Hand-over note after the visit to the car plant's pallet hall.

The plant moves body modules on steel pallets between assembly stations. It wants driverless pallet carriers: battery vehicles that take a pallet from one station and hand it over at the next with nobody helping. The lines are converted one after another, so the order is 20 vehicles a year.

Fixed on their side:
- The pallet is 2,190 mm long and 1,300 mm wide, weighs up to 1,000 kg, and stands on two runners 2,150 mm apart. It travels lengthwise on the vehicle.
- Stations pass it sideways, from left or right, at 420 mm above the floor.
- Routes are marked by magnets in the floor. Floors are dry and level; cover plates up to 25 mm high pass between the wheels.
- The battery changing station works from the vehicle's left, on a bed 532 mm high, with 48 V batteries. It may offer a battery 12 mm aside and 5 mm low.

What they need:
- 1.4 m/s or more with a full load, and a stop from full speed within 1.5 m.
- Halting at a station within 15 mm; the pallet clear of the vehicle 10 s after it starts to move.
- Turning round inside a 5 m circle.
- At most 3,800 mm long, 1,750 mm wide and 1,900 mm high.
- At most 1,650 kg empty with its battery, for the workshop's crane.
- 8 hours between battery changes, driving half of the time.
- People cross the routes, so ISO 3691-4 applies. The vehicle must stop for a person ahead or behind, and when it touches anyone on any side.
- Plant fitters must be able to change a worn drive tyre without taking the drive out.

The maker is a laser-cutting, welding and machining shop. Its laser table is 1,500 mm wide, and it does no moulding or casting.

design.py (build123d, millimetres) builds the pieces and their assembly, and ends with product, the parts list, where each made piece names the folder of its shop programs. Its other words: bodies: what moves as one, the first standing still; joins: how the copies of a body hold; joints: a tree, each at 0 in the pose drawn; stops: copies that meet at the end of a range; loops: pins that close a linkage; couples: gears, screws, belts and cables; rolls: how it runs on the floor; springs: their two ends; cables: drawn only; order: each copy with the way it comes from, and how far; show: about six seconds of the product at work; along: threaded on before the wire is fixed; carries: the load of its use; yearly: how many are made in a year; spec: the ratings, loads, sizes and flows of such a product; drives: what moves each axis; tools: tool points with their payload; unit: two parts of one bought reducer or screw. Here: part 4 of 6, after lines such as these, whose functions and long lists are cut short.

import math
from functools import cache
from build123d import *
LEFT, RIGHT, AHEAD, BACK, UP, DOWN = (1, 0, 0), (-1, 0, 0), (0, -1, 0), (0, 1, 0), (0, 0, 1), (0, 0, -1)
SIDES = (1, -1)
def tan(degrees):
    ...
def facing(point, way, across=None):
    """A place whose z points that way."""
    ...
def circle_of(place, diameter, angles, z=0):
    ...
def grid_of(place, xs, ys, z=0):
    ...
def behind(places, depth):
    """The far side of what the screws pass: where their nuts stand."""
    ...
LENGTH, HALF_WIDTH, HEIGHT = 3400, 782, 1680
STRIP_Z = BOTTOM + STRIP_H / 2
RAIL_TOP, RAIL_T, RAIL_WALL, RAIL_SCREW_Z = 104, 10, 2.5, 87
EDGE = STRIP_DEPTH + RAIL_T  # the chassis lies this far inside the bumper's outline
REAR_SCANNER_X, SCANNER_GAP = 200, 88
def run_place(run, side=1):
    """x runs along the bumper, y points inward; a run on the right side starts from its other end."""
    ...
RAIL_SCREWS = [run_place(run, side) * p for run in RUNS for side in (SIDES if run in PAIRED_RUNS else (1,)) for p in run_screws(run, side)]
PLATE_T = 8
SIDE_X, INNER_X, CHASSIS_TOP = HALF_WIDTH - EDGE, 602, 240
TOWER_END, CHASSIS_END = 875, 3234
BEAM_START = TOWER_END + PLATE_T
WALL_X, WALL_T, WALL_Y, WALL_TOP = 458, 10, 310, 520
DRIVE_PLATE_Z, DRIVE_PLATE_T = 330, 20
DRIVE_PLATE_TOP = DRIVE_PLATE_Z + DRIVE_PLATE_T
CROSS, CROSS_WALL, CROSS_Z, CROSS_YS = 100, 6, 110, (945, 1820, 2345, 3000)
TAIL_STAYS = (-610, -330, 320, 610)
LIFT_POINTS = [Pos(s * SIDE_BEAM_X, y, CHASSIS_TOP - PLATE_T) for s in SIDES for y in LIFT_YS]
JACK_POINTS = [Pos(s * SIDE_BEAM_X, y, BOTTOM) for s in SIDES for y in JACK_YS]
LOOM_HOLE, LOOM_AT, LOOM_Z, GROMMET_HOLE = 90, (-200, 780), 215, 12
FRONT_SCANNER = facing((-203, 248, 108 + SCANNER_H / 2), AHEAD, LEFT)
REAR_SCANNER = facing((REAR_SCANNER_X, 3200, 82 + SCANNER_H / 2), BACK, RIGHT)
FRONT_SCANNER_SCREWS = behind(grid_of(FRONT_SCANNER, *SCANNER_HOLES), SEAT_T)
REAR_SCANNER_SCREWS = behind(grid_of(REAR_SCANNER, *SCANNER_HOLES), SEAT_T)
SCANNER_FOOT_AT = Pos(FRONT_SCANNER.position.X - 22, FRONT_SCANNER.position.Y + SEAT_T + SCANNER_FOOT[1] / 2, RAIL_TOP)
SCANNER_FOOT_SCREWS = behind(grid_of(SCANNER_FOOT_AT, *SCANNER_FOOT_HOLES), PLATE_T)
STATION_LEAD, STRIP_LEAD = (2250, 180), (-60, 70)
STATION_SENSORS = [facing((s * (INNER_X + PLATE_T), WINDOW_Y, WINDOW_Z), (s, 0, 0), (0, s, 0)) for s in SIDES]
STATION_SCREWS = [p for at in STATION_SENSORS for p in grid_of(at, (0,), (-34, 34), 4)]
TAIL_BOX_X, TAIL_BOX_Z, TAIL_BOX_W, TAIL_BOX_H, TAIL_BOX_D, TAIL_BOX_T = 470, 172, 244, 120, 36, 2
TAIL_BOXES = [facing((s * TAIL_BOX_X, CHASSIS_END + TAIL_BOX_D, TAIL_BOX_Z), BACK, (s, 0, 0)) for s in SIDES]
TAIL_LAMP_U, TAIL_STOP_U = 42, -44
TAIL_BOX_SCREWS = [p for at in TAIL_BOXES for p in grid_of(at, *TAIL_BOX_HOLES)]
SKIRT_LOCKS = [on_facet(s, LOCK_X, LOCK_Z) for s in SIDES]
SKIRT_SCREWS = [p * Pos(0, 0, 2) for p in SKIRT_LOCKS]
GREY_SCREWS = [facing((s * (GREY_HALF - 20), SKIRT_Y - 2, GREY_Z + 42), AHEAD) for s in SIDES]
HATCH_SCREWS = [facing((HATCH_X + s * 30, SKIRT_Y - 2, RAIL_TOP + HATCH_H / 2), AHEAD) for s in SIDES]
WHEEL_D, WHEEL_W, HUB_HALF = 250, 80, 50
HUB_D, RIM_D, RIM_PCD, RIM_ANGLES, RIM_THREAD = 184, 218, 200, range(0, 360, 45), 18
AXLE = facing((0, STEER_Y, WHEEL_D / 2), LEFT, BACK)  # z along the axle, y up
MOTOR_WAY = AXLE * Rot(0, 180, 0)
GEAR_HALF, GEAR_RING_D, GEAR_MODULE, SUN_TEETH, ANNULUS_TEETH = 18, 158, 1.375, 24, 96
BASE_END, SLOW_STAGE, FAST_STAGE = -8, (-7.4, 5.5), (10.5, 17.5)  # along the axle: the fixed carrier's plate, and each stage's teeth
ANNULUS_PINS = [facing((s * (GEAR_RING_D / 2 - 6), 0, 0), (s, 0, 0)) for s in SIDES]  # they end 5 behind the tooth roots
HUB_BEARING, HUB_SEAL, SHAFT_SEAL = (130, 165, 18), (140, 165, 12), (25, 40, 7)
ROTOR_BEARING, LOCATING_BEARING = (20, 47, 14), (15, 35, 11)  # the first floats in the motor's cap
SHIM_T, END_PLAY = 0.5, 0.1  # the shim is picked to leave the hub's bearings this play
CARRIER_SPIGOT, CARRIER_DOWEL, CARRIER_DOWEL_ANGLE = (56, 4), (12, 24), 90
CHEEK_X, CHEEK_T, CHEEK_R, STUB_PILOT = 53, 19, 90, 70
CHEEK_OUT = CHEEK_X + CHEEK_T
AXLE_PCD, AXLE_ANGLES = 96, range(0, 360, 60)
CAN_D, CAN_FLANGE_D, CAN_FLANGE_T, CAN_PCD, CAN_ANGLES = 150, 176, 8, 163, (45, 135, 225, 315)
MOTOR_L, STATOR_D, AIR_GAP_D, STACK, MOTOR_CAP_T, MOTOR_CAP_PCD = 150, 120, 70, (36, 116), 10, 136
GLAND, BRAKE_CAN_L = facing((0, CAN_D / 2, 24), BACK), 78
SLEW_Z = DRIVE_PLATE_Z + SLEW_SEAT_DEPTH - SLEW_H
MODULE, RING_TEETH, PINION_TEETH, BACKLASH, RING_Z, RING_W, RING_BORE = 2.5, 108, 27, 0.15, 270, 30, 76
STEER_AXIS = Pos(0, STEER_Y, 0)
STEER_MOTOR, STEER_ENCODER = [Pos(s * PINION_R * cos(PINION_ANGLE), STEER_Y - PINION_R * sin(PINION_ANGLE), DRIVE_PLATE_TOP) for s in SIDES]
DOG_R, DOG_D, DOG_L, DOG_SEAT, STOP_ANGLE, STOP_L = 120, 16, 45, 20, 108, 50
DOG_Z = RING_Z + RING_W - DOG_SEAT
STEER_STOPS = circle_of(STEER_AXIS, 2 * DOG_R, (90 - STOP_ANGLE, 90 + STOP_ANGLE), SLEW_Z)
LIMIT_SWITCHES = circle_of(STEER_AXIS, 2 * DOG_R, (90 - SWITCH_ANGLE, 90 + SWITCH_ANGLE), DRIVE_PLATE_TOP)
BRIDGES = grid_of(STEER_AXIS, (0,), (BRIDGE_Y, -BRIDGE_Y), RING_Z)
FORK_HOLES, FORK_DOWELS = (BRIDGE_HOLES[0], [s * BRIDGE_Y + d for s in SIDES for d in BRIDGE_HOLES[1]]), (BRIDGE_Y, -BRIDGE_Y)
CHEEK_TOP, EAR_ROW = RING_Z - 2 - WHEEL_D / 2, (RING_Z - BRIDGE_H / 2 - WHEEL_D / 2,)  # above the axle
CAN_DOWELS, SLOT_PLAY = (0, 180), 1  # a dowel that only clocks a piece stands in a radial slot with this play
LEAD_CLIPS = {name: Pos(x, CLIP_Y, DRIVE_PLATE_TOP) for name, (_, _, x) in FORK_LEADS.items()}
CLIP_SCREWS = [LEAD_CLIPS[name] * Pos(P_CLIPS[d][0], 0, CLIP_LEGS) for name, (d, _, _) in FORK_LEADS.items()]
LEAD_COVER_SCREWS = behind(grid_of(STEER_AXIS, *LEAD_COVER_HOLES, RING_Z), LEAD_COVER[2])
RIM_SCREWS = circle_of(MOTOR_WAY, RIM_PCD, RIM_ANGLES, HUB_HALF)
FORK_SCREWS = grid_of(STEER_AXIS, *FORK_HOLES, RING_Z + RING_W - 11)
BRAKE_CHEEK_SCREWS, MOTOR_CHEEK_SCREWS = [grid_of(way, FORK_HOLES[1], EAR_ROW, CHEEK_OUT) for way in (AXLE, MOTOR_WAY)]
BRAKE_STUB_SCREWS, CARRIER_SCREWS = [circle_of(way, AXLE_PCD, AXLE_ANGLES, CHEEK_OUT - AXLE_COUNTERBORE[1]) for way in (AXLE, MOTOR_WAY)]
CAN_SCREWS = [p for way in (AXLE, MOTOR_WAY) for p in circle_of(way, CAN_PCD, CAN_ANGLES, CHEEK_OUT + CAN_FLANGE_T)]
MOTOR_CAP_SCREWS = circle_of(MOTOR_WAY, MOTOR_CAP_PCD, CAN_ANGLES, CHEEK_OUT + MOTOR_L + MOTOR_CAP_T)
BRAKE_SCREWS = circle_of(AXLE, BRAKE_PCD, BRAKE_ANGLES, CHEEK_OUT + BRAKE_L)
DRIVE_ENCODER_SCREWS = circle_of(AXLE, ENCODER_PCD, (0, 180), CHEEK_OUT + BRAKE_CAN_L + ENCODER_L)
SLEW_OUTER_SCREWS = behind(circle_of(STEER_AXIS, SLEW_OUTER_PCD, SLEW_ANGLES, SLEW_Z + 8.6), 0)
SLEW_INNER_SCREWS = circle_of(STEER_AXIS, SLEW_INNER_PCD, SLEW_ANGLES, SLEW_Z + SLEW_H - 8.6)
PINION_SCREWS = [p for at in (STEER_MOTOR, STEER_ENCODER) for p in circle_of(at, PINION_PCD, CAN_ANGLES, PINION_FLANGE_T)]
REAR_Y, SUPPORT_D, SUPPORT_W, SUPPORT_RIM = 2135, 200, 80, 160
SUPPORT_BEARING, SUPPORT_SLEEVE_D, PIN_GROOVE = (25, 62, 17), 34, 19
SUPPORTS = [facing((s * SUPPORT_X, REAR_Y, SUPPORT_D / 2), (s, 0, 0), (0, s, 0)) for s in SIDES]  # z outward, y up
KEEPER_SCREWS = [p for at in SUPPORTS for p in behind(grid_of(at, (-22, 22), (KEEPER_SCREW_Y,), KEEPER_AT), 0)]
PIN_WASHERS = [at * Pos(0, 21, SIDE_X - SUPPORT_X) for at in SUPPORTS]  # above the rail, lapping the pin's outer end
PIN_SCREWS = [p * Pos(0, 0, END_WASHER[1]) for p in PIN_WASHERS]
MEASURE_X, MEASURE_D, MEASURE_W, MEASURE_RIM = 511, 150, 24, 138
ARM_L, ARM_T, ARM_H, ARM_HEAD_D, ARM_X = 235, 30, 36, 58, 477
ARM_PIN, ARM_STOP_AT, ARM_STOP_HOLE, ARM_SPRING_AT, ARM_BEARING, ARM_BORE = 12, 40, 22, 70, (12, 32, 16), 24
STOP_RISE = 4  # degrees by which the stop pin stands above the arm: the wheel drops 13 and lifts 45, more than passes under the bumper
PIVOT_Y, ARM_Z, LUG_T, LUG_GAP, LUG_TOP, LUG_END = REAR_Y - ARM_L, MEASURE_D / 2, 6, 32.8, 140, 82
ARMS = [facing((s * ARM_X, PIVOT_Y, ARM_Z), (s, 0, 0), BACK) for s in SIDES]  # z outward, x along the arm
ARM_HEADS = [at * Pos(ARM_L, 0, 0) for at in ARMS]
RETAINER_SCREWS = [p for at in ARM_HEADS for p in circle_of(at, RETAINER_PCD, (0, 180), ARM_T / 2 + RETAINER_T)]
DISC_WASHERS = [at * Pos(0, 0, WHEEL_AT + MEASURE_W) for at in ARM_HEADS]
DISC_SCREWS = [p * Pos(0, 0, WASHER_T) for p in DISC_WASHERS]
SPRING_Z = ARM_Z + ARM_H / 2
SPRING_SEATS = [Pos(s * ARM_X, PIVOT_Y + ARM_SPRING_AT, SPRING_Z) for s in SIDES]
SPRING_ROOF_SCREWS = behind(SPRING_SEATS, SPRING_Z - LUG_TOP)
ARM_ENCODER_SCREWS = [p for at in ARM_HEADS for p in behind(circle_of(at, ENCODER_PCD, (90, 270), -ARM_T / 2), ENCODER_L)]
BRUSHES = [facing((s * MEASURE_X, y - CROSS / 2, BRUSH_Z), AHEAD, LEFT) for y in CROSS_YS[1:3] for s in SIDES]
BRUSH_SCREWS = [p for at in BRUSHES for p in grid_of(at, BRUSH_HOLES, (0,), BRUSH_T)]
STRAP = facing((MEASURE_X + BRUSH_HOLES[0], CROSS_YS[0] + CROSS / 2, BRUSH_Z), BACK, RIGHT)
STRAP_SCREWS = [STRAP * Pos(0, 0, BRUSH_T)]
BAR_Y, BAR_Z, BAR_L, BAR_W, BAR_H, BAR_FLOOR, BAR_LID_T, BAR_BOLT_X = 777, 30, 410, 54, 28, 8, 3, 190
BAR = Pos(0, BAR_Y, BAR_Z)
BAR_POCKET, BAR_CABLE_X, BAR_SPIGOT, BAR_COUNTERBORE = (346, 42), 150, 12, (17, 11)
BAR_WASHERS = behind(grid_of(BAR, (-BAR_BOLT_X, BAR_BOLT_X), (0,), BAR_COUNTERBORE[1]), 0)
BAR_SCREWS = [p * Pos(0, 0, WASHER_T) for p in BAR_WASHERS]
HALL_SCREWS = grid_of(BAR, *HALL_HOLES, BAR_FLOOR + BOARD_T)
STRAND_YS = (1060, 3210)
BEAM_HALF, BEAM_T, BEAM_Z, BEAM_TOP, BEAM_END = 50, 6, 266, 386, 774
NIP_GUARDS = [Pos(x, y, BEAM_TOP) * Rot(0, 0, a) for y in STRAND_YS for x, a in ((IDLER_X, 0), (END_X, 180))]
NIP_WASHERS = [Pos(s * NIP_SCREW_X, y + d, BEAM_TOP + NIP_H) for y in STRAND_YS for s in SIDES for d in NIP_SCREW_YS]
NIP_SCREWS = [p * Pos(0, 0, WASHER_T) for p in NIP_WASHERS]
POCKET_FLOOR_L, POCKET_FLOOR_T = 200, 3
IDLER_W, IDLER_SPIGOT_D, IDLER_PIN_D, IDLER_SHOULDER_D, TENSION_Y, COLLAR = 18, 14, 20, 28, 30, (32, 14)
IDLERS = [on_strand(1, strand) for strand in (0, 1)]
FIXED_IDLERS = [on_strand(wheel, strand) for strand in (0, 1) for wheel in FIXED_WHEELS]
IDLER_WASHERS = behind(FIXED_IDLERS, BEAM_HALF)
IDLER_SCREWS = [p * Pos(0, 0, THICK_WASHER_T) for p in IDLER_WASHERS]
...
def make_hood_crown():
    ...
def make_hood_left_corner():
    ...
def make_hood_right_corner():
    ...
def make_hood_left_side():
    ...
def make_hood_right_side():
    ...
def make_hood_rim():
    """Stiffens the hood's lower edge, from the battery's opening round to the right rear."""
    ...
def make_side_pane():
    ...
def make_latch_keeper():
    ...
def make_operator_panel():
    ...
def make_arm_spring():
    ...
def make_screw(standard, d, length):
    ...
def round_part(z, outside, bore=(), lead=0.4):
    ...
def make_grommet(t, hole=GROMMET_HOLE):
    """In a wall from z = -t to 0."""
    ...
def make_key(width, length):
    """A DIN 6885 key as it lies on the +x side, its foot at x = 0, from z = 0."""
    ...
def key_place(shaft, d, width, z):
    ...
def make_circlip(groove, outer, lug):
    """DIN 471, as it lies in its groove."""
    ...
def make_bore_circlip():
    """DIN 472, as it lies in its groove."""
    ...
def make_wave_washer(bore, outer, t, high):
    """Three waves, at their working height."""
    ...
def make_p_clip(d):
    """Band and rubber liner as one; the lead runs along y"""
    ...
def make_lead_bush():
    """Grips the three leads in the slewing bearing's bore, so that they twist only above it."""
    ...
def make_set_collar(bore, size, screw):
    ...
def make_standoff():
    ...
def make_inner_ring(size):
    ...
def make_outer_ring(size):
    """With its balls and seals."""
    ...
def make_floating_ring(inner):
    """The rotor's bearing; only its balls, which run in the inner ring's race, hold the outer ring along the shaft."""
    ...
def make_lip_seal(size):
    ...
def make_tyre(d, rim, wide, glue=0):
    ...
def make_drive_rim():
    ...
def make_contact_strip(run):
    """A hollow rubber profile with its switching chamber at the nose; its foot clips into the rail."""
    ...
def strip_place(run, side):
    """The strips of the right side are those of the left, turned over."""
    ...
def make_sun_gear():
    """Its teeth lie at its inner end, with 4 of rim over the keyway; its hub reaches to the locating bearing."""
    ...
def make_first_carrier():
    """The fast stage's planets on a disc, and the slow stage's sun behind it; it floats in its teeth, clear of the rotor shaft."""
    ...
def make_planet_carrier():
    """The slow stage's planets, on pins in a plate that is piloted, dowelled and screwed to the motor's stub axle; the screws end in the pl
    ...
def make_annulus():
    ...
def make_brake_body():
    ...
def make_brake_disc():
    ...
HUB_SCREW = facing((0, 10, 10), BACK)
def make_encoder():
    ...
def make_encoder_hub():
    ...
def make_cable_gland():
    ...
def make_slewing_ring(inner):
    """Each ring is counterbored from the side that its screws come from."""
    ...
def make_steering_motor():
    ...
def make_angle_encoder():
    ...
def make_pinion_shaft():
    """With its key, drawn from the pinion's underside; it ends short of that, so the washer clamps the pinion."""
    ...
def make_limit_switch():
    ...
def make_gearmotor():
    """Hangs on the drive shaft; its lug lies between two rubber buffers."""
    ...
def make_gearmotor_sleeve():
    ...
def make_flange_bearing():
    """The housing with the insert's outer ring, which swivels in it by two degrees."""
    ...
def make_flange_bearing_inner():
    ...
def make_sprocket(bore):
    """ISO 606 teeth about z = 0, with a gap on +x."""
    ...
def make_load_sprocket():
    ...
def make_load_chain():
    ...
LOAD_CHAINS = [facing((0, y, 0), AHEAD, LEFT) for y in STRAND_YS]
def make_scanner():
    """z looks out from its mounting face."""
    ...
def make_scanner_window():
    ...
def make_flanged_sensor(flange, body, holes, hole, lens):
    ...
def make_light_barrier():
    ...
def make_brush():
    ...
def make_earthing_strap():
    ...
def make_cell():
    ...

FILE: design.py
def make_pole_cap():
    """The pole's screw, with a hood that is open only where the insulated link leaves it, toward +x."""
    with BuildPart() as cap:
        stepped(-POLE_H, [(POLE_CAP_D, POLE_CAP_T)], [(POLE_D + 1, 0), (0, POLE_CAP_T)], 0)
        block(0, POLE_CAP_D, -5.6, 5.6, -POLE_H, 5.6 - LINK_DROP, CUT)
        rod(10, -15, 0)
    return cap.part


def make_pole_fuse():
    """Its boot covers the pole under it."""
    with BuildPart() as fuse:
        stepped(-POLE_H, [(POLE_CAP_D, POLE_FUSE_H)], [(POLE_D + 1, 0), (0, POLE_FUSE_H)], 0)
        rod(10, -15, 0)
    return fuse.part


def rail_root(z, mode=Mode.ADD):
    """The dovetail by which a rail is moulded into the plate."""
    with BuildSketch(side_plane(0).shift_origin((0, z, CONTACT_BASE_T))) as root:
        outline(both_sides([(7, 0), (10, -4)]))
    extrude(root.sketch, 90, both=True, mode=mode)


def make_contact_plate():
    with BuildPart() as plate:
        block(-MINUS_TAIL[0] - 20, 130, -60, 60, 0, CONTACT_BASE_T)
        for _, z in (PLUS_TAIL, MINUS_TAIL):
            rail_root(z, CUT)
        drill([CONTACT.inverse() * p for p in CONTACT_SCREWS], CLEAR[4], CONTACT_BASE_T)
    return plate.part


def make_contact_rail(tail):
    """A ramped copper bar. Its terminal lies at the end that never passes the collector's shoes."""
    x, z = tail
    with BuildPart() as rail:
        with BuildSketch(Plane.XZ.offset(-z)):
            outline(both_sides([(100, CONTACT_BASE_T), (60, CONTACT_DEPTH)]))
            window(-x - 12, 0, CONTACT_BASE_T, CONTACT_BASE_T + 4)
            window(-x - 12, 12 - x, CONTACT_BASE_T, CONTACT_DEPTH - 3)
        extrude(amount=CONTACT_RAIL_W / 2, both=True)
        rail_root(z)
    return rail.part


def make_collector():
    reach = TOWER_END - CONTACT.position.Y - CONTACT_DEPTH
    with BuildPart() as collector:
        block(-140, 140, -75, 75, -66, -COVER_T)
        for _, z in (PLUS_TAIL, MINUS_TAIL):
            block(-30, 30, z - 12, z + 12, -reach, -66)
        drill(grid_of(HERE, *COLLECTOR_HOLES, -COVER_T), 8, 18)
    return collector.part


LOCK_FACE = WALL_X - WALL_T - BATTERY_LOCK.position.X
LOCK_HOLES = [BATTERY_LOCK.inverse() * p * Pos(0, 0, -WALL_T) for p in BATTERY_LOCK_SCREWS]


LOCK_H, BOLT_NECK = 92, 28


def make_lock_actuator():
    """A spring pushes the bolt out and a gear motor draws it in; a switch reports that it is fully out."""
    with BuildPart() as body:
        block(-28, LOCK_FACE, -40, 40, -LOCK_H, 0)
        block(-BOLT_L / 2 - 0.1, BOLT_L / 2 + 0.1, -BOLT_W / 2 - 0.1, BOLT_W / 2 + 0.1, -BOLT_NECK, 0, CUT)
        block(-BOLT_L / 2 - 0.1, BOLT_L / 2 + 0.1, -BOLT_W / 2 - 3.2, BOLT_W / 2 + 3.2, -BOLT_NECK - 6 - BOLT_STROKE, -BOLT_NECK, CUT)
        drill(LOCK_HOLES, 6, 13)
    return body.part


def make_lock_bolt():
    """An incoming tray presses it down by its ramp; it springs up behind a tray that is home."""
    half = BOLT_L / 2
    with BuildPart() as bolt:
        with BuildSketch(Plane.XZ):
            outline([(-half, -BOLT_NECK), (half, -BOLT_NECK), (half, BOLT_TOP - (BOLT_L - 2) * tan(BOLT_RAMP)), (2 - half, BOLT_TOP),
                     (-half, BOLT_TOP)])
        extrude(amount=BOLT_W / 2, both=True)
        block(-half, half, -BOLT_W / 2 - 3, BOLT_W / 2 + 3, -BOLT_NECK - 6, -BOLT_NECK)
    return bolt.part


def make_module(name):
    """A cased unit on two screw flanges, with its terminals along the -y side, or along both."""
    w, h, deep = MODULES[name][1]
    with BuildPart() as module:
        block(-w / 2 - 16, w / 2 + 16, -h / 2, h / 2, 0, FLANGE_T)
        with BuildSketch():
            RectangleRounded(w, h, 4)
        extrude(amount=deep)
        block(6 - w / 2, w / 2 - 6, -h / 2 - TERMINAL_L, h / 2 + TERMINAL_L * (name in TWO_SIDED), TERMINAL_Z - 10, TERMINAL_Z + 10)
        if h > 100:
            with Locations((0, 0, deep)):
                with GridLocations(12, 0, w // 12 - 1, 1):
                    Box(6, h, 16, mode=CUT)  # cooling fins
        if name == "precharge contactor":
            for s in SIDES:
                block(s * 6, s * 22, -25, 25, deep, deep + 14)  # a resistor across each pole
        drill(grid_of(HERE, *module_holes((w, h)), FLANGE_T), CLEAR[5], FLANGE_T)
    return module.part


def make_din_rail():
    """EN 60715, 35 x 7.5."""
    with BuildPart() as rail:
        with BuildSketch(side_plane(0)):
            outline(both_sides([(13.5, 0), (13.5, 6.5), (17.5, 6.5), (17.5, 7.5), (12.5, 7.5), (12.5, 1)]))
        extrude(amount=DIN_RAIL_L / 2, both=True)
        drill([DIN_RAIL.inverse() * p for p in DIN_SCREWS], CLEAR[5], 1)
    return rail.part


def make_rail_module(w, h, deep, slices):
    with BuildPart() as module:
        block(-w / 2, w / 2, -h / 2, h / 2, 3, deep)
        block(-w / 2, w / 2, -17.5, 17.5, 6.5, 7.5, CUT)
        block(-w / 2, w / 2, -16.8, 16.8, 0, 7, CUT)  # its foot snaps behind the rail's lips
        with Locations((0, 0, deep)):
            with GridLocations(w / slices, 0, slices - 1, 1):
                Box(1, h, 4, mode=CUT)
    return module.part


STEM = [(21, -14), (22, 0)]  # contact block and M22 x 1.5 thread of all panel fittings


def make_stop_body():
    return round_part(-40, [*STEM, (66, 1.5), (30, 16)])


def make_stop_head():
    with BuildPart() as head:
        turn([(0, 16), (11, 16), (11, 22), (20, 24), (20, 31), (17, 35), (9, 38), (0, 39)])
    return head.part


def make_key_switch():
    with BuildPart() as switch:
        stepped(-40, [*STEM, (29, 4), (20, 14)], lead=1)
        block(-1, 1, -6, 6, 8, 14, CUT)
    return switch.part


def make_dome(d, high, z=0):
    with BuildPart() as dome:
        with BuildSketch(Plane.XZ.shift_origin((0, 0, z))):
            Ellipse(d / 2, high)
            window(0, d, 0, high, mode=Mode.INTERSECT)
        revolve(axis=Axis.Z)
    return dome.part


def make_tail_lamp():
    with BuildPart() as lamp:
        stepped(-30, [*STEM, (84, 8)], lead=1)
        add(make_dome(74, 10, 8))
    return lamp.part


def terminal_holes(size):
    return behind(grid_of(HERE, (0,), (5 - size[1] / 2, size[1] / 2 - 5)), 0)


def make_terminal(size, keys):
    """A front with membrane keys in columns and rows, and its case behind the panel."""
    w, h = size
    with BuildPart() as terminal:
        with BuildSketch():
            RectangleRounded(w, h, 4)
        extrude(amount=7)
        block(6.5 - w / 2, w / 2 - 6.5, 12.5 - h / 2, h / 2 - 12.5, -36, 0)
        columns, rows, y = keys
        with Locations((0, y, 7)):
            with GridLocations(17, 19, columns, rows):
                Box(13, 14, 2)
        drill(terminal_holes(size), 3, 6)
    return terminal.part


def make_screen():
    with BuildPart() as screen:
        block(-68, 68, 8, 40, 7, 8)
    return screen.part


def make_flush_pull():
    w, h = HANDLE_HOLE[0] - 0.2, HANDLE_HOLE[1] - 0.2
    with BuildPart() as pull:
        with BuildSketch():
            RectangleRounded(w + 12, h + 12, 4)
        extrude(amount=2)
        with BuildSketch():
            RectangleRounded(w, h, 2)
        extrude(amount=-16)
        with BuildSketch(side_plane(0)):
            outline(both_sides([(h / 2 - 0.1, -8), (h / 2 + 0.6, -HOOD_T)]))  # barbs
        extrude(amount=20, both=True)
        block(1.6 - w / 2, w / 2 - 1.6, 1.6 - h / 2, h / 2 - 1.6, -14, 2, CUT)
    return pull.part


def make_hinge_leaf(fixed):
    half, pin, roof, wall = HINGE_W / 2, facing((0, 0, 0), LEFT), ROOF_Z - HINGE_Z, TOWER_END - HINGE_Y
    with BuildPart() as leaf:
        if fixed:
            block(-half, half, wall, wall + LEAF_T, FIXED_LEAF_Z - 11, roof - 0.5)
            for s in SIDES:
                block(s * 14.2, s * half, wall + LEAF_T - 0.1, 0, -16, -8.5)
                block(s * 14.2, s * half, -5, 0, -9, 0)
                rod(14, s * 14.2, s * half, [pin])
            rod(6, -half, half, [pin])
            drill([facing((x, wall + LEAF_T, FIXED_LEAF_Z), BACK) for x in LEAF_HOLES], CLEAR[5], LEAF_T)
        else:
            block(-half, half, ROOF_LEAF_Y - 11, -8, roof, roof + LEAF_T)
            block(-14, 14, -9, 0, roof + 1, 0)
            rod(14, -14, 14, [pin])
            rod(6.1, -14, 14, [pin], CUT)
            drill(grid_of(HERE, LEAF_HOLES, (ROOF_LEAF_Y,), roof + LEAF_T), CLEAR[5], LEAF_T)
    return leaf.part


def gas_eye(z, way):
    pin = facing((0, 0, z), LEFT)
    rod(16, -GAS_EYE_T / 2, GAS_EYE_T / 2, [pin])
    block(-GAS_EYE_T / 2, GAS_EYE_T / 2, -6, 6, z, z + way * 26)
    rod(8.1, -GAS_EYE_T, GAS_EYE_T, [pin], CUT)


def make_gas_tube():
    with BuildPart() as tube:
        stepped(25, [(22, GAS_TUBE_L)], [(0, 35), (18, GAS_TUBE_L - 10), (10.1, GAS_TUBE_L)])
        gas_eye(0, 1)
    return tube.part


def make_gas_rod():
    piston = GAS_TUBE_L - 10 - (GAS_OPEN - GAS_SHUT)
    with BuildPart() as piston_rod:
        stepped(piston - 8, [(17.9, piston), (10, GAS_SHUT - 20)])
        gas_eye(GAS_SHUT, -1)
    return piston_rod.part


def make_latch_base():
    wall = TOWER_END - LATCH_Y
    with BuildPart() as base:
        block(-76, -8, wall, wall + 4, -14, 14)
        block(-14, 14, wall, 9, -9, 9)
        block(-4.5, 15, wall, 4, -5.2, 5.2, CUT)
        rod(4, -9, 9)
        drill([facing((x, wall + 4, 0), BACK) for x in LATCH_HOLES], CLEAR[5], 4)
    return base.part


def make_latch_lever():
    with BuildPart() as lever:
        with BuildSketch():
            Circle(3.95)
            outline([(4, -2), (-4, -2), (-4, -LATCH_REACH), (-13, -LATCH_REACH), (-13, -LATCH_REACH - 6), (10, -LATCH_REACH - 22),
                     (13, -LATCH_REACH - 17), (4, -LATCH_REACH - 6)])
            Circle(2.05, mode=CUT)
        extrude(amount=5, both=True)
    return lever.part


def make_fan():
    """Its nuts lie in the open corners between the flanges."""
    with BuildPart() as fan:
        for z in (0, FAN_T - FAN_FLANGE):
            with BuildSketch(Plane.XY.offset(z)):
                RectangleRounded(FAN_SIZE, FAN_SIZE, 4)
            extrude(amount=FAN_FLANGE)
        rod(FAN_SIZE - 1, 0, FAN_T)
        rod(FAN_BORE, 0, FAN_T, mode=CUT)
        rod(35, 2, FAN_T)
        for a in range(0, 180, 30):
            with Locations(Pos(0, 0, FAN_T - 1.5) * Rot(0, 0, a)):
                Box(FAN_SIZE - 2, 4, 3)
        rod(4.3, 0, FAN_T, grid_of(HERE, FAN_HOLES, FAN_HOLES), CUT)
    return fan.part


GRILLE_THREADS = behind(grid_of(HERE, FAN_HOLES, FAN_HOLES), 0)


def make_vent_grille():
    """Lets the fans' air out above the control shelf."""
    with BuildPart() as grille:
        with BuildSketch():
            RectangleRounded(FAN_SIZE, FAN_SIZE, 4)
        extrude(amount=FAN_T)
        rod(FAN_BORE - 2, 0, FAN_T - 3, mode=CUT)
        with Locations((0, 0, FAN_T)):
            with GridLocations(0, 8, 1, 7):
                Box(52, 5, 8, mode=CUT)
        drill(GRILLE_THREADS, 4, 9)
    return grille.part


# ================================================================ fasteners: standard, diameter, length, and where they go
MOTOR = MOTOR_WAY * Pos(0, 0, CHEEK_OUT)
BRAKE = AXLE * Pos(0, 0, CHEEK_OUT)
ENCODERS = [BRAKE * Pos(0, 0, BRAKE_CAN_L), *[head * Pos(0, 0, -ARM_T / 2) * Rot(180, 0, 90) for head in ARM_HEADS]]
ENCODER_SET_SCREWS = [encoder * HUB_SCREW for encoder in ENCODERS]
# Screws in metal go in with medium-strength thread locker, which no join names
SCREWS = {
    "Cap screw M3x8": ("ISO4762", 3, 8, [HALL_SCREWS, IO_SCREWS, DISPLAY_SCREWS]),
    "Cap screw M4x12": ("ISO4762", 4, 12, [CONTACT_SCREWS]),
    "Cap screw M4x50": ("ISO4762", 4, 50, [DRIVE_ENCODER_SCREWS, ARM_ENCODER_SCREWS]),
    "Cap screw M5x10": ("ISO4762", 5, 10, [RAIL_SCREWS, POWER_SCREWS, CONTROL_SCREWS, GYRO_SCREWS, JUNCTION_SCREWS, STATION_SCREWS, DIN_SCREWS,
                                           CLIP_SCREWS]),
    "Cap screw M6x10": ("ISO4762", 6, 10, [SPRING_SEATS, SPRING_ROOF_SCREWS]),
    "Cap screw M6x12": ("ISO4762", 6, 12, [FRONT_SCANNER_SCREWS, REAR_SCANNER_SCREWS, BED_SCREWS]),
    "Cap screw M6x16": ("ISO4762", 6, 16, [BRUSH_SCREWS, STRAP_SCREWS, BARRIER_SCREWS]),
    "Cap screw M6x20": ("ISO4762", 6, 20, [CAN_SCREWS, PINION_SCREWS, BATTERY_LOCK_SCREWS]),
    "Cap screw M6x60": ("ISO4762", 6, 60, [CLAMP_SCREWS]),
    "Cap screw M6x70": ("ISO4762", 6, 70, [BRAKE_SCREWS]),
    "Cap screw M8x20": ("ISO4762", 8, 20, [PINION_END_SCREWS]),
    "Cap screw M8x30": ("ISO4762", 8, 30, [SLEW_OUTER_SCREWS, SLEW_INNER_SCREWS, BRAKE_STUB_SCREWS, POST_SCREWS]),
    "Cap screw M8x40": ("ISO4762", 8, 40, [FOOT_SCREWS]),
    "Cap screw M8x55": ("ISO4762", 8, 55, [CARRIER_SCREWS]),
    "Cap screw M8x65": ("ISO4762", 8, 65, [BAR_SCREWS]),
    "Cap screw M10x25": ("ISO4762", 10, 25, [TOWER_SCREWS, IDLER_SCREWS]),
    "Cap screw M10x35": ("ISO4762", 10, 35, [FORK_SCREWS, BRAKE_CHEEK_SCREWS, MOTOR_CHEEK_SCREWS]),
    "Cap screw M10x80": ("ISO4762", 10, 80, [TORQUE_SCREWS]),
    "Cap screw M12x40": ("ISO4762", 12, 40, [FLANGE_SCREWS]),
    "Button screw M3x6": ("ISO7380", 3, 6, [GREY_SCREWS, HATCH_SCREWS]),
    "Button screw M4x8": ("ISO7380", 4, 8, [REFLECTOR_SCREWS, PANE_SCREWS, RETAINER_SCREWS, GRILLE_SCREWS]),
    "Button screw M4x10": ("ISO7380", 4, 10, [PANEL_SCREWS, FAN_SCREWS]),
    "Button screw M5x12": ("ISO7380", 5, 12, [ROOF_LEAF_SCREWS, FIXED_LEAF_SCREWS, LATCH_SCREWS, BRACKET_SCREWS, UPPER_COVER_SCREWS,
                                              LOWER_COVER_SCREWS, SILL_SCREWS, POWER_PANEL_SCREWS, SHELF_SCREWS, LEAD_COVER_SCREWS,
                                              SIDE_COVER_SCREWS, LID_SCREWS]),
    "Button screw M5x20": ("ISO7380", 5, 20, [MOTOR_CAP_SCREWS, HOLDER_SCREWS]),
    "Button screw M5x45": ("ISO7380", 5, 45, [TAIL_BOX_SCREWS]),
    "Button screw M6x12": ("ISO7380", 6, 12, [DISC_SCREWS]),
    "Button screw M6x30": ("ISO7380", 6, 30, [NIP_SCREWS]),
    "Button screw M8x10": ("ISO7380", 8, 10, [PIN_SCREWS]),
    "Button screw M8x16": ("ISO7380", 8, 16, [KEEPER_SCREWS, SKIRT_SCREWS, SCANNER_FOOT_SCREWS]),
    "Button screw M8x25": ("ISO7380", 8, 25, [COLLECTOR_SCREWS]),
    "Countersunk screw M4x10": ("ISO10642", 4, 10, [DECK_SCREWS]),
    "Countersunk screw M5x16": ("ISO10642", 5, 16, [SLIDE_SCREWS]),
    "Countersunk screw M5x25": ("ISO10642", 5, 25, [WEAR_SCREWS]),
    "Countersunk screw M6x25": ("ISO10642", 6, 25, [RIM_SCREWS]),
    "Countersunk screw M8x90": ("ISO10642", 8, 90, [TENSION_SCREWS]),
    "Set screw M3x4": ("ISO4026", 3, 4, [ENCODER_SET_SCREWS]),
    "Set screw M6x10": ("ISO4026", 6, SET_SCREW_L, [MAST_SET_SCREWS, COLLAR_SET_SCREWS]),
    "Set screw M8x10": ("ISO4026", 8, SET_SCREW_L, [SPROCKET_SET_SCREWS, SHAFT_COLLAR_SCREWS, GRUB_SCREWS]),
}
PANEL_NUTS, PANE_NUTS = behind(PANEL_SCREWS, PANEL_T + HOOD_T), behind(PANE_SCREWS, PANE_T + HOOD_T)
LATCH_NUTS, BRACKET_NUTS = behind(LATCH_SCREWS, 4 + COVER_T), behind(BRACKET_SCREWS, BRACKET_T + COVER_T)
HOLDER_NUTS = behind(HOLDER_SCREWS, HOLDER_T + COVER_T)
STOP_BUTTONS = [PANEL_FACE * Pos(*at) for at in STOPS_AT] + [at * Pos(TAIL_STOP_U, 0) for at in TAIL_BOXES]
TAIL_LAMPS = [at * Pos(TAIL_LAMP_U, 0) for at in TAIL_BOXES]
ROOF_FITTINGS = [Pos(x, LAMP_Y, LAMP_Z) for x in BRACKET_XS]
PANEL_RINGS = behind([PANEL_FACE * Pos(*at) for at in (*STOPS_AT, KEY_AT, RED_AT, GREEN_AT, *WHITE_AT)], PANEL_T)
TAIL_RINGS = [behind([stop, lamp], TAIL_BOX_T) for stop, lamp in zip(STOP_BUTTONS[2:], TAIL_LAMPS)]
ROOF_RINGS = behind(ROOF_FITTINGS, BRACKET_T)
FASTENERS = {name: entry[3] for name, entry in SCREWS.items()} | {
    "Nut M4": [FAN_NUTS], "Nut M5": [BRACKET_NUTS, HOLDER_NUTS], "Nut M8": [TENSION_NUTS], "Nut M12": [FLANGE_NUTS], "Lock nut M10": [TORQUE_NUTS],
    "Washer M8": [BAR_WASHERS, FOOT_WASHERS], "Washer M12": [FLANGE_WASHERS], "Large washer M6": [DISC_WASHERS, NIP_WASHERS],
    "Large washer M8": [PINION_WASHERS, PIN_WASHERS, POST_WASHERS],
    "Large washer M10": [IDLER_WASHERS, TORQUE_WASHERS], "Clinch nut M4": [PANE_NUTS, PANEL_NUTS], "Clinch nut M5": [LATCH_NUTS],
    "Ring nut": [PANEL_RINGS, *TAIL_RINGS, ROOF_RINGS], "Shoulder screw": [GAS_PINS]}


def at(places, piece):
    return [place * piece for place in places]


def fasteners(name, piece=None):
    return at([p for group in FASTENERS[name] for p in group], make_screw(*SCREWS[name][:3]) if piece is None else piece)


def shifted(xs, ys=(0,), z=0):
    return grid_of(HERE, xs, ys, z)


def mirrored_x(x0, x1):
    """A flat piece drawn between x0 and x1, and its twin on the right side."""
    return [HERE, Pos(-x0 - x1, 0, 0)]


def about_z(x, y):
    return Pos(x, y, 0) * Rot(0, 0, 180)


ARM_PINS = [p for arm, s in zip(ARMS, SIDES) for p in (arm, *circle_of(arm, 2 * ARM_STOP_AT, (s * STOP_RISE,)))]
HUB_SIDES = (AXLE, MOTOR_WAY)
HUB_BEARINGS = [way * Pos(0, 0, GEAR_HALF) for way in HUB_SIDES]
SUPPORT_BEARINGS = [wheel * Pos(0, 0, z) for wheel in SUPPORTS for z in (-SUPPORT_W / 2, SUPPORT_W / 2 - SUPPORT_BEARING[2])]
ARM_BEARINGS = [head * Pos(0, 0, ARM_T / 2 - ARM_BEARING[2]) for head in ARM_HEADS]
IDLER_BORE = 34

DOWELS = {"ring": [bridge * Pos(0, 0, -12) for bridge in BRIDGES],
          **{f"{side} cheek": grid_of(way, FORK_DOWELS, EAR_ROW, CHEEK_X - 12) for side, way in (("brake", AXLE), ("motor", MOTOR_WAY))},
          **{f"{side} can": circle_of(can, CAN_PCD, CAN_DOWELS, CAN_FLANGE_T - 24) for side, can in (("brake", BRAKE), ("motor", MOTOR))}}
LINKS = [((first * POLES[0]).position, (second * POLES[1]).position) for first, second in zip(CELLS, CELLS[1:])]
MINUS_POLE, MINUS_WAY = (CELLS[0] * POLES[1]).position, Vector(1, -1, 0).normalized()
POLE_CAPS = [facing(MINUS_POLE, UP, MINUS_WAY), *[facing(a, UP, b - a) for link in LINKS for a, b in (link, link[::-1])]]
PLATE_GROMMETS = [*[facing((s * INNER_X, *STATION_LEAD), (-s, 0, 0)) for s in SIDES], facing((STRIP_LEAD[0], CHASSIS_END, STRIP_LEAD[1]), BACK),
                  facing((REAR_SCANNER_X, LENGTH - EDGE - PLATE_T, STRIP_Z), AHEAD), Pos(BAR_CABLE_X, BAR_Y, RAIL_TOP)]

if __name__ == "__main__":
    assembly = Compound(children=[
        HERE * make_nose_plate(),  # Nose plate-1
        HERE * make_nose_band(),  # Nose band-1
        HERE * make_bulkhead(),  # Bulkhead-1
        HERE * make_left_wall(),  # Left wall-1
        HERE * make_right_wall(),  # Right wall-1
        HERE * make_drive_plate(),  # Drive plate-1
        *at(STEER_STOPS, make_steering_stop()),  # Steering stop
        *at(SKIRT_LOCKS, make_skirt_lug()),  # Skirt lug
        *at([Pos(0, WALL_Y + PLATE_T / 2, 0), about_z(0, WALL_Y + PLATE_T / 2)], make_wing_gusset()),  # Wing gusset
        *at(WINGS, make_wing()),  # Wing
        *at(mirrored_x(SIDE_X - PLATE_T, SIDE_X), make_outer_side_plate()),  # Outer side plate
        *at(mirrored_x(INNER_X, INNER_X + PLATE_T), make_inner_side_plate()),  # Inner side plate
        *at(mirrored_x(INNER_X, SIDE_X), make_beam_cap()),  # Beam cap
        *at(LIFT_POINTS, make_lifting_boss()),  # Lifting boss
        *at(JACK_POINTS, make_jack_pad()),  # Jack pad
        *at([Pos(0, y, CROSS_Z) * Rot(0, 0, 180 * (k == 0)) for k, y in enumerate(CROSS_YS)], make_cross_member()),  # Cross member
        HERE * make_rear_plate(),  # Rear plate-1
        HERE * make_tail_band(),  # Tail band-1
        *at(shifted(TAIL_STAYS), make_tail_stay()),  # Tail stay
        FRONT_SCANNER * make_front_scanner_seat(),  # Front scanner seat-1
        SCANNER_FOOT_AT * make_scanner_foot(),  # Scanner foot-1
        HERE * make_scanner_guard(),  # Scanner guard-1
        REAR_SCANNER * make_rear_scanner_seat(),  # Rear scanner seat-1
        *at([facing((s * ARM_X + d * (LUG_GAP + LUG_T) / 2, PIVOT_Y, ARM_Z), LEFT, BACK) for s in SIDES for d in SIDES], make_arm_lug()),  # Arm lug
        *at([seat * Pos(0, 0, LUG_TOP - SPRING_Z) for seat in SPRING_SEATS], make_spring_roof()),  # Spring roof
        run_place("nose") * make_nose_rail(),  # Nose rail-1
        run_place("corner") * make_left_corner_rail(),  # Left corner rail-1
        run_place("corner", -1) * make_right_corner_rail(),  # Right corner rail-1
        run_place("front") * make_left_front_rail(),  # Left front rail-1
        run_place("front", -1) * make_right_front_rail(),  # Right front rail-1
        *at([run_place("middle", s) for s in SIDES], make_middle_rail()),  # Middle rail
        run_place("aft") * make_left_aft_rail(),  # Left aft rail-1
        run_place("aft", -1) * make_right_aft_rail(),  # Right aft rail-1
        run_place("short tail") * make_short_tail_rail(),  # Short tail rail-1
        run_place("long tail") * make_long_tail_rail(),  # Long tail rail-1
        run_place("nose") * make_contact_strip("nose"),  # Nose strip-1
        *at([strip_place("corner", s) for s in SIDES], make_contact_strip("corner")),  # Corner strip
        *at([strip_place("front", s) for s in SIDES], make_contact_strip("front")),  # Front strip
        *at([strip_place("middle", s) for s in SIDES], make_contact_strip("middle")),  # Middle strip
        *at([strip_place("aft", s) for s in SIDES], make_contact_strip("aft")),  # Aft strip
        run_place("tail") * make_contact_strip("tail"),  # Tail strip-1
        HERE * make_skirt(),  # Skirt-1
        HERE * make_grey_strip(),  # Grey strip-1
        HERE * make_hatch(),  # Hatch-1
        *at(SKIRT_LOCKS, round_part(0, [(52, 7)], [(CLEAR[8], 2), (40, 7)], 0.8)),  # Fastener cup
        *at(TAIL_BOXES, make_tail_box()),  # Tail box
        *at(TAIL_LAMPS, make_tail_lamp()),  # Tail lamp
        *at([FRONT_SCANNER, REAR_SCANNER], make_scanner()),  # Scanner
        *at([FRONT_SCANNER, REAR_SCANNER], make_scanner_window()),  # Scanner window
        *at(STATION_SENSORS, make_flanged_sensor((50, 84), (50, 54, 56), (-34, 34), CLEAR[5], Pos(0, 0, 56))),  # Station sensor
        *at([way * Pos(0, 0, CHEEK_X) for way in HUB_SIDES], make_fork_cheek()),  # Fork cheek
        *at(BRIDGES, make_fork_bridge()),  # Fork bridge
        MOTOR_WAY * make_motor_stub(),  # Motor stub axle-1
        AXLE * make_brake_stub(),  # Brake stub axle-1
        AXLE * make_wheel_hub(),  # Wheel hub-1
        AXLE * make_drive_rim(),  # Drive rim-1
        AXLE * make_tyre(WHEEL_D, RIM_D, WHEEL_W),  # Drive tyre-1
        *at(HUB_BEARINGS, make_inner_ring(HUB_BEARING)),  # Hub bearing inner
        *at(HUB_BEARINGS, make_outer_ring(HUB_BEARING)),  # Hub bearing outer
        *at([way * Pos(0, 0, HUB_HALF - HUB_SEAL[2] - 1) for way in HUB_SIDES], make_lip_seal(HUB_SEAL)),  # Hub seal
        AXLE * Pos(0, 0, HUB_SHOULDER + END_PLAY) * make_hub_shim(),  # Hub shim-1
        AXLE * make_sun_gear(),  # Sun gear-1
        AXLE * make_first_carrier(),  # First carrier-1
        AXLE * make_planet_carrier(),  # Planet carrier-1
        AXLE * make_annulus(),  # Annulus-1
        AXLE * make_rotor_shaft(),  # Rotor shaft-1
        *at([key_place(AXLE, d, SHAFT_KEY, z) for d, z in zip((SUN_SEAT, BRAKE_SEAT), SHAFT_KEYS)], make_key(SHAFT_KEY, 28)),  # Key 5x28
        AXLE * Pos(0, 0, SHAFT_START) * make_floating_ring(True),  # Rotor bearing inner-1
        AXLE * Pos(0, 0, SHAFT_START) * make_floating_ring(False),  # Rotor bearing outer-1
        AXLE * Pos(0, 0, SHAFT_START - BEARING_SPRING_H) * make_wave_washer(40, 46.5, 0.5, BEARING_SPRING_H),  # Bearing spring-1
        AXLE * Pos(0, 0, BEARING_AT) * make_inner_ring(LOCATING_BEARING),  # Locating bearing inner-1
        AXLE * Pos(0, 0, BEARING_AT) * make_outer_ring(LOCATING_BEARING),  # Locating bearing outer-1
        AXLE * Pos(0, 0, CLIP_AT) * make_circlip(SHAFT_CLIP[0], 18.7, 3.6),  # Rotor circlip-1
        AXLE * Pos(0, 0, CLIP_AT) * make_bore_circlip(),  # Bore circlip-1
        MOTOR_WAY * Pos(0, 0, SEAL_AT) * make_lip_seal(SHAFT_SEAL),  # Shaft seal-1
        MOTOR * make_motor_housing(),  # Motor housing-1
        MOTOR * round_part(STACK[0] - 18, [(STATOR_D - 8, STACK[0]), (STATOR_D - 0.04, STACK[1]), (STATOR_D - 8, STACK[1] + 18)], [(AIR_GAP_D + 6, STACK[0]), (AIR_GAP_D, STACK[1]), (AIR_GAP_D + 6, STACK[1] + 18)]),  # Traction stator-1
        MOTOR * round_part(STACK[0], [(AIR_GAP_D - 0.8, STACK[1])], [(ROTOR_SEAT - 0.06, STACK[1])]),  # Traction rotor-1
        MOTOR * Pos(0, 0, MOTOR_L) * make_motor_cap(),  # Motor cap-1
        *at([MOTOR * GLAND, BRAKE * GLAND], make_cable_gland()),  # Cable gland
        BRAKE * make_brake_body(),  # Brake body-1
        BRAKE * make_brake_disc(),  # Brake disc-1
        BRAKE * make_brake_can(),  # Brake can-1
        *at(ENCODERS, make_encoder()),  # Encoder
        *at(ENCODERS, make_encoder_hub()),  # Encoder hub
        STEER_AXIS * Pos(0, 0, RING_Z) * make_ring_gear(),  # Ring gear-1
        STEER_AXIS * Pos(0, 0, RING_Z) * make_lead_cover(),  # Lead cover-1
        STEER_AXIS * Pos(0, 0, SLEW_Z) * make_lead_bush(),  # Lead bush-1
        LEAD_CLIPS["motor"] * make_p_clip(13),  # Large P-clip-1
        *at([LEAD_CLIPS["encoder"], LEAD_CLIPS["brake"]], make_p_clip(6)),  # Small P-clip
        *at([AXLE * p for p in ANNULUS_PINS], round_part(0, [(8, 18)], lead=0.8)),  # Dowel 8x18
        *at([p for places in DOWELS.values() for p in places], round_part(0, [(8, 24)], lead=0.8)),  # Dowel 8x24
        *at(circle_of(AXLE, AXLE_PCD, (CARRIER_DOWEL_ANGLE,), BASE_END - 1 - CARRIER_DOWEL[1]), round_part(0, [CARRIER_DOWEL], lead=1.2)),  # Dowel 12x24
        STEER_AXIS * Pos(0, DOG_R, DOG_Z) * round_part(0, [(DOG_D, DOG_L)], lead=1.6),  # Dowel 16x45-1
        STEER_AXIS * Pos(0, 0, SLEW_Z) * make_slewing_ring(True),  # Slewing inner ring-1
        STEER_AXIS * Pos(0, 0, SLEW_Z) * make_slewing_ring(False),  # Slewing outer ring-1
        STEER_MOTOR * make_steering_motor(),  # Steering motor-1
        PINIONS[0] * make_pinion_shaft(),  # Steering motor shaft-1
        STEER_ENCODER * make_angle_encoder(),  # Angle encoder-1
        PINIONS[1] * make_pinion_shaft(),  # Angle encoder shaft-1
        *at(PINIONS, make_pinion()),  # Pinion
        *at(LIMIT_SWITCHES, make_limit_switch()),  # Limit switch
        *at(SUPPORTS, make_support_hub()),  # Support hub
        *at(SUPPORTS, make_tyre(SUPPORT_D, SUPPORT_RIM, SUPPORT_W)),  # Support tyre
        *at(SUPPORT_BEARINGS, make_inner_ring(SUPPORT_BEARING)),  # Support bearing inner
        *at(SUPPORT_BEARINGS, make_outer_ring(SUPPORT_BEARING)),  # Support bearing outer
        *at([wheel * Rot(0, a, 0) for wheel in SUPPORTS for a in (0, 180)], make_support_spacer()),  # Support spacer
        *at(SUPPORTS, make_bearing_sleeve()),  # Bearing sleeve
        *at(SUPPORTS, make_support_pin()),  # Support pin
        *at(SUPPORTS, make_keeper()),  # Keeper
        *at(ARMS, make_measuring_arm()),  # Measuring arm
        *at([arm * Rot(0, a, 0) * Pos(0, 0, ARM_T / 2) for arm in ARMS for a in (0, 180)], round_part(-11, [(ARM_PIN + 2, 0), (20, 1)], [(ARM_PIN + 0.04, 1)], 0.2)),  # Arm bush
        *at(ARM_PINS, make_arm_pin()),  # Arm pin
        *at([pin * Pos(0, 0, PIN_HALF) for pin in ARM_PINS], make_circlip(PIN_CLIP[0], 15.2, 3.3)),  # Circlip
        *at([pin * Pos(0, 0, -PIN_HALF - WAVE_H) for pin in ARM_PINS], make_wave_washer(12.2, 18, 0.2, WAVE_H)),  # Wave washer
        *at(SPRING_SEATS, make_arm_spring()),  # Arm spring
        *at(ARM_BEARINGS, make_inner_ring(ARM_BEARING)),  # Arm bearing inner
        *at(ARM_BEARINGS, make_outer_ring(ARM_BEARING)),  # Arm bearing outer
        *at(ARM_HEADS, make_bearing_retainer()),  # Bearing retainer
        *at(ARM_HEADS, make_measuring_shaft()),  # Measuring shaft
        *at(ARM_HEADS, make_measuring_disc()),  # Measuring disc
        *at([head * Pos(0, 0, MEASURE_X - ARM_X) for head in ARM_HEADS], make_tyre(MEASURE_D, MEASURE_RIM, MEASURE_W, 0.02)),  # Measuring tyre
        *at(BRUSHES, make_brush()),  # Floor brush
        STRAP * make_earthing_strap(),  # Earthing strap-1
        BAR * make_magnet_bar_housing(),  # Magnet bar housing-1
        BAR * make_magnet_bar_lid(),  # Magnet bar lid-1
        *at(grid_of(BAR, (-BAR_BOLT_X, BAR_BOLT_X), (0,), BAR_H + BAR_LID_T), make_magnet_bar_spacer()),  # Magnet bar spacer
        BAR * Pos(0, 0, BAR_FLOOR) * make_hall_board(),  # Hall board-1
        *at(shifted((0,), (0, BEAM_GAP + 2 * BEAM_HALF - BEAM_T)), make_outer_beam_plate()),  # Outer beam plate
        *at(shifted((0,), (0, BEAM_GAP - 2 * BEAM_HALF + BEAM_T)), make_inner_beam_plate()),  # Inner beam plate
        *at(shifted((0,), STRAND_YS), make_beam_top()),  # Beam top
        *at(shifted([s * (BEAM_END - POCKET_FLOOR_L / 2) for s in SIDES], STRAND_YS), make_pocket_floor()),  # Pocket floor
        *at(shifted((-2 * BEAM_END - BEAM_T,), STRAND_YS), make_drive_end_plate()),  # Drive end plate
        *at(shifted((0,), STRAND_YS), make_tension_end_plate()),  # Tension end plate
        *at(shifted((DECK_SIDE_X, -DECK_SIDE_X)), make_deck_side()),  # Deck side
        *at([HERE, HALF_TURN], make_side_cover()),  # Side cover
        *at(shifted(BEARER_XS), make_deck_bearer()),  # Deck bearer
        HERE * make_gearmotor_plate(),  # Gearmotor plate-1
        *at(shifted((0,), FOOT_YS) + [about_z(0, y) for y in FOOT_YS], make_conveyor_foot()),  # Conveyor foot
        *at(FOOT_WASHERS, make_foot_spacer()),  # Foot spacer
        HERE * make_deck(),  # Deck-1
        *at(shifted((0,), STRAND_YS), make_wear_rail()),  # Wear rail
        *at(NIP_GUARDS, make_nip_guard()),  # Nip guard
        *at([HERE, HALF_TURN], make_guide()),  # Guide
        *at([end * post for end in (HERE, HALF_TURN) for post in shifted(POST_XS)], make_guide_post()),  # Guide post
        DRIVE_SHAFT * make_drive_shaft(),  # Drive shaft-1
        *at(FLANGE_UNITS, make_flange_bearing()),  # Flange bearing
        *at(FLANGE_UNITS, make_flange_bearing_inner()),  # Flange bearing inner
        *at([key_place(DRIVE_SHAFT, SHAFT_D, 10, start) for start in DRIVE_KEYS[::2]], make_key(10, SPROCKET_KEY_L)),  # Key 10x36
        key_place(DRIVE_SHAFT, SHAFT_D, 10, DRIVE_KEYS[1]) * make_key(10, GEARMOTOR_KEY_L),  # Key 10x90-1
        *at(LOAD_SPROCKETS, make_load_sprocket()),  # Load sprocket
        *at(IDLERS + FIXED_IDLERS, make_sprocket(IDLER_BORE + 0.1)),  # Idler sprocket
        *at(IDLERS + FIXED_IDLERS, round_part(-IDLER_W / 2, [(IDLER_BORE, IDLER_W / 2)], [(IDLER_PIN_D, IDLER_W / 2)])),  # Idler inner ring
        *at(COLLARS, make_set_collar(IDLER_PIN_D, COLLAR, 6)),  # Set collar
        *at([facing(idler.position, BACK, UP) for idler in IDLERS], make_idler_pin()),  # Idler pin
        *at(FIXED_IDLERS, make_fixed_idler_pin()),  # Fixed idler pin
        *at(FIXED_IDLERS, make_idler_sleeve()),  # Idler sleeve
        *at(LOAD_CHAINS, make_load_chain()),  # Load chain
        GEARMOTOR * make_gearmotor(),  # Gearmotor-1
        DRIVE_SHAFT * Pos(0, 0, SLEEVE_AT) * make_gearmotor_sleeve(),  # Gearmotor sleeve-1
        *at(SHAFT_COLLARS, make_set_collar(SHAFT_D + SLIP, SHAFT_COLLAR, 8)),  # Shaft collar
        *at(BUFFERS, round_part(0, [(BUFFER_D, BUFFER_H)], [(10.5, BUFFER_H)], 1)),  # Rubber buffer
        *at(CLAMPS, make_mast_clamp()),  # Mast clamp
        *at(shifted((MAST_X, -MAST_X), (MAST_Y,)), make_mast()),  # Mast
        *at([Pos(s * MAST_X, MAST_Y, MAST_TOP) * Rot(0, 0, -s * BARRIER_TURN) for s in SIDES], make_light_barrier()),  # Light barrier
        *at(REFLECTORS, make_flanged_sensor((28, 76), (26, 40, REFLECTOR_H), REFLECTOR_HOLES, CLEAR[4], facing((0, -20, 16), AHEAD))),  # Reflector
        HERE * make_tray_floor(),  # Tray floor-1
        *at(shifted((0,), (0, TRAY_T - TRAY_W)), make_tray_side()),  # Tray side
        *at([HERE, about_z(0, 2 * TRAY_Y)], make_tray_end()),  # Tray end
        HERE * make_tray_eye(),  # Tray eye-1
        HERE * make_notch_edging(),  # Notch edging-1
        HERE * make_battery_lid(),  # Battery lid-1
        *at(CELLS, make_cell()),  # Cell
        *at(POLE_CAPS, make_pole_cap()),  # Pole cap
        POLE_FUSE * make_pole_fuse(),  # Pole fuse-1
        CONTACT * make_contact_plate(),  # Contact plate-1
        CONTACT * make_contact_rail(PLUS_TAIL),  # Plus rail-1
        CONTACT * make_contact_rail(MINUS_TAIL),  # Minus rail-1
        HOLDER * make_collector(),  # Collector-1
        HOLDER * make_contact_holder(),  # Contact holder-1
        BATTERY_LOCK * make_lock_actuator(),  # Lock actuator-1
        BATTERY_LOCK * make_lock_bolt(),  # Lock bolt-1
        *at([Pos(0, BATTERY_RAIL_YS[0], WALL_TOP), Pos(0, BATTERY_RAIL_YS[1], WALL_TOP) * Rot(0, 0, 180)], make_battery_slide()),  # Battery slide
        *at(shifted((0,), BATTERY_RAIL_YS, WALL_TOP - TUBE / 2), make_battery_rail()),  # Battery rail
        HERE * make_battery_stop(),  # Battery stop-1
        *at([place(0, y) for place in (Pos, about_z) for y in (FRONT_POST_Y, REAR_POST_Y)], make_tower_foot()),  # Tower foot
        *at(shifted((POST_X, -POST_X), (FRONT_POST_Y,)), make_front_post()),  # Front post
        *at(shifted((POST_X, -POST_X), (REAR_POST_Y,)), make_rear_post()),  # Rear post
        *at(shifted((POST_X, -POST_X), z=WALL_TOP - 1.5 * TUBE), make_sill_rail()),  # Sill rail
        *at(shifted((POST_X, -POST_X)), make_shelf_rail()),  # Shelf rail
        Pos(0, FRONT_POST_Y, SHELF_Z - TUBE / 2) * make_front_tie(),  # Front tie-1
        Pos(0, REAR_POST_Y, TOP_RAIL_Z) * make_top_rail(),  # Top rail-1
        *at(shifted([s * (FRAME_LUG_X - LUG_T / 2) for s in SIDES]), make_frame_lug()),  # Frame lug
        HERE * make_power_panel(),  # Power panel-1
        HERE * make_shelf(),  # Shelf-1
        MODULES["inverter"][0] * make_module("inverter"),  # Inverter-1
        MODULES["steering amplifier"][0] * make_module("steering amplifier"),  # Steering amplifier-1

        MODULES["conveyor controller"][0] * make_module("conveyor controller"),  # Conveyor controller-1
        MODULES["contactor"][0] * make_module("contactor"),  # Contactor-1
        MODULES["precharge contactor"][0] * make_module("precharge contactor"),  # Precharge contactor-1
        MODULES["main fuse"][0] * make_module("main fuse"),  # Main fuse-1
        MODULES["isolator"][0] * make_module("isolator"),  # Isolator-1
        MODULES["computer"][0] * make_module("computer"),  # Computer-1
        MODULES["converter"][0] * make_module("converter"),  # Converter-1
        MODULES["buffer battery"][0] * make_module("buffer battery"),  # Buffer battery-1
        MODULES["radio"][0] * make_module("radio"),  # Radio-1
        MODULES["gyro"][0] * make_module("gyro"),  # Gyro-1
        MODULES["junction box"][0] * make_module("junction box"),  # Junction box-1
        DIN_RAIL * make_din_rail(),  # DIN rail-1
        SAFETY_CONTROLLER * make_rail_module(*SAFETY_SIZE, SAFETY_SLICES),  # Safety controller-1
        FUSE_ROW * make_rail_module(*FUSE_ROW_SIZE, 14),  # Fuse terminals-1
        *at(IO_STANDOFFS, make_standoff()),  # Standoff
        IO_BOARD_AT * Pos(0, 0, STANDOFF_H) * make_io_board(),  # IO board-1
        HERE * make_upper_cover(),  # Upper cover-1
        HERE * make_lower_cover(),  # Lower cover-1
        *at(FANS, make_fan()),  # Fan
        *at(GRILLES, make_vent_grille()),  # Vent grille
        *at(shifted(BRACKET_XS), make_lamp_bracket()),  # Lamp bracket
        *at(ROOF_FITTINGS[:2], round_part(-16, [*STEM, (LAMP_D, 18), (LAMP_D - 4, 21), (LAMP_D, 33), (LAMP_D - 4, 36), (LAMP_D, 42)])),  # Lamp base
        *at(ROOF_FITTINGS[:2], make_dome(LAMP_D - 2, LAMP_TOP - LAMP_Z - 42, 42)),  # Lamp dome
        ROOF_FITTINGS[2] * round_part(-16, [*STEM, (40, 44), (12, 60), (4, 100), (9, 112), (4, 160), (9, 172), (4, HEIGHT - LAMP_Z)], lead=1),  # Antenna-1
        HERE * make_hood_crown(),  # Hood crown-1
        HERE * make_hood_left_corner(),  # Hood left corner-1
        HERE * make_hood_right_corner(),  # Hood right corner-1
        HERE * make_hood_left_side(),  # Hood left side-1
        HERE * make_hood_right_side(),  # Hood right side-1
        HERE * make_hood_rim(),  # Hood rim-1
        *at(shifted([s * (HOOD_LUG_X + LUG_T / 2) for s in SIDES]), make_hood_lug()),  # Hood lug
        Pos(0, HOOD_BEAM_Y, HOOD_BEAM_Z) * make_hood_beam(),  # Hood beam-1
        *at(shifted((HINGE_X, -HINGE_X)), make_hinge_pad()),  # Hinge pad
        *at(LATCHES, make_latch_keeper()),  # Latch keeper
        *at(LATCHES, make_latch_base()),  # Latch base
        *at(LATCHES, make_latch_lever()),  # Latch lever
        *at(HINGES, make_hinge_leaf(True)),  # Fixed leaf
        *at(HINGES, make_hinge_leaf(False)),  # Roof leaf
        *at(GAS_SPRINGS, make_gas_tube()),  # Gas spring tube
        *at(GAS_SPRINGS, make_gas_rod()),  # Gas spring rod
        HERE * make_side_pane(),  # Side pane-1
        HANDLE * make_flush_pull(),  # Flush pull-1
        PANEL * make_operator_panel(),  # Operator panel-1
        PANEL_FACE * Pos(*DISPLAY_AT) * make_terminal(DISPLAY, (10, 2, -22)),  # Display-1
        PANEL_FACE * Pos(*DISPLAY_AT) * make_screen(),  # Screen-1
        PANEL_FACE * Pos(*KEYPAD_AT) * make_terminal(KEYPAD, (3, 5, 0)),  # Key pad-1
        *at(STOP_BUTTONS, make_stop_body()),  # Stop button
        *at(STOP_BUTTONS, make_stop_head()),  # Stop button head
        PANEL_FACE * Pos(*KEY_AT) * make_key_switch(),  # Key switch-1
        PANEL_FACE * Pos(*RED_AT) * round_part(-40, [*STEM, (29, 6), (24, 9)], lead=1),  # Red button-1
        PANEL_FACE * Pos(*GREEN_AT) * round_part(-40, [*STEM, (29, 6), (24, 9)], lead=1),  # Green button-1
        *at([PANEL_FACE * Pos(*p) for p in WHITE_AT], round_part(-40, [*STEM, (29, 6), (24, 9)], lead=1)),  # White button
        *at(PLATE_GROMMETS, make_grommet(PLATE_T)),  # Plate grommet
        *at([on_back(x, LEAD_Z) for x in LEAD_XS], make_grommet(COVER_T)),  # Cover grommet
        facing((LOOM_AT[0], BEAM_START, LOOM_Z), BACK) * make_grommet(PLATE_T, LOOM_HOLE),  # Bulkhead grommet-1
        Pos(*LOOM_AT, DRIVE_PLATE_TOP) * make_grommet(DRIVE_PLATE_T, LOOM_HOLE),  # Riser grommet-1
        BAR * Pos(BAR_CABLE_X, 0, BAR_H + BAR_LID_T) * make_grommet(BAR_LID_T),  # Lid grommet-1
        *at(TAIL_BOX_SCREWS, round_part(-TAIL_BOX_D, [(10, -TAIL_BOX_T)], [(5.3, -TAIL_BOX_T)], 0.2)),  # Tail box spacer
        *fasteners("Cap screw M3x8"),  # Cap screw M3x8
        *fasteners("Cap screw M4x12"),  # Cap screw M4x12
        *fasteners("Cap screw M4x50"),  # Cap screw M4x50
        *fasteners("Cap screw M5x10"),  # Cap screw M5x10
        *fasteners("Cap screw M6x10"),  # Cap screw M6x10
        *fasteners("Cap screw M6x12"),  # Cap screw M6x12
        *fasteners("Cap screw M6x16"),  # Cap screw M6x16
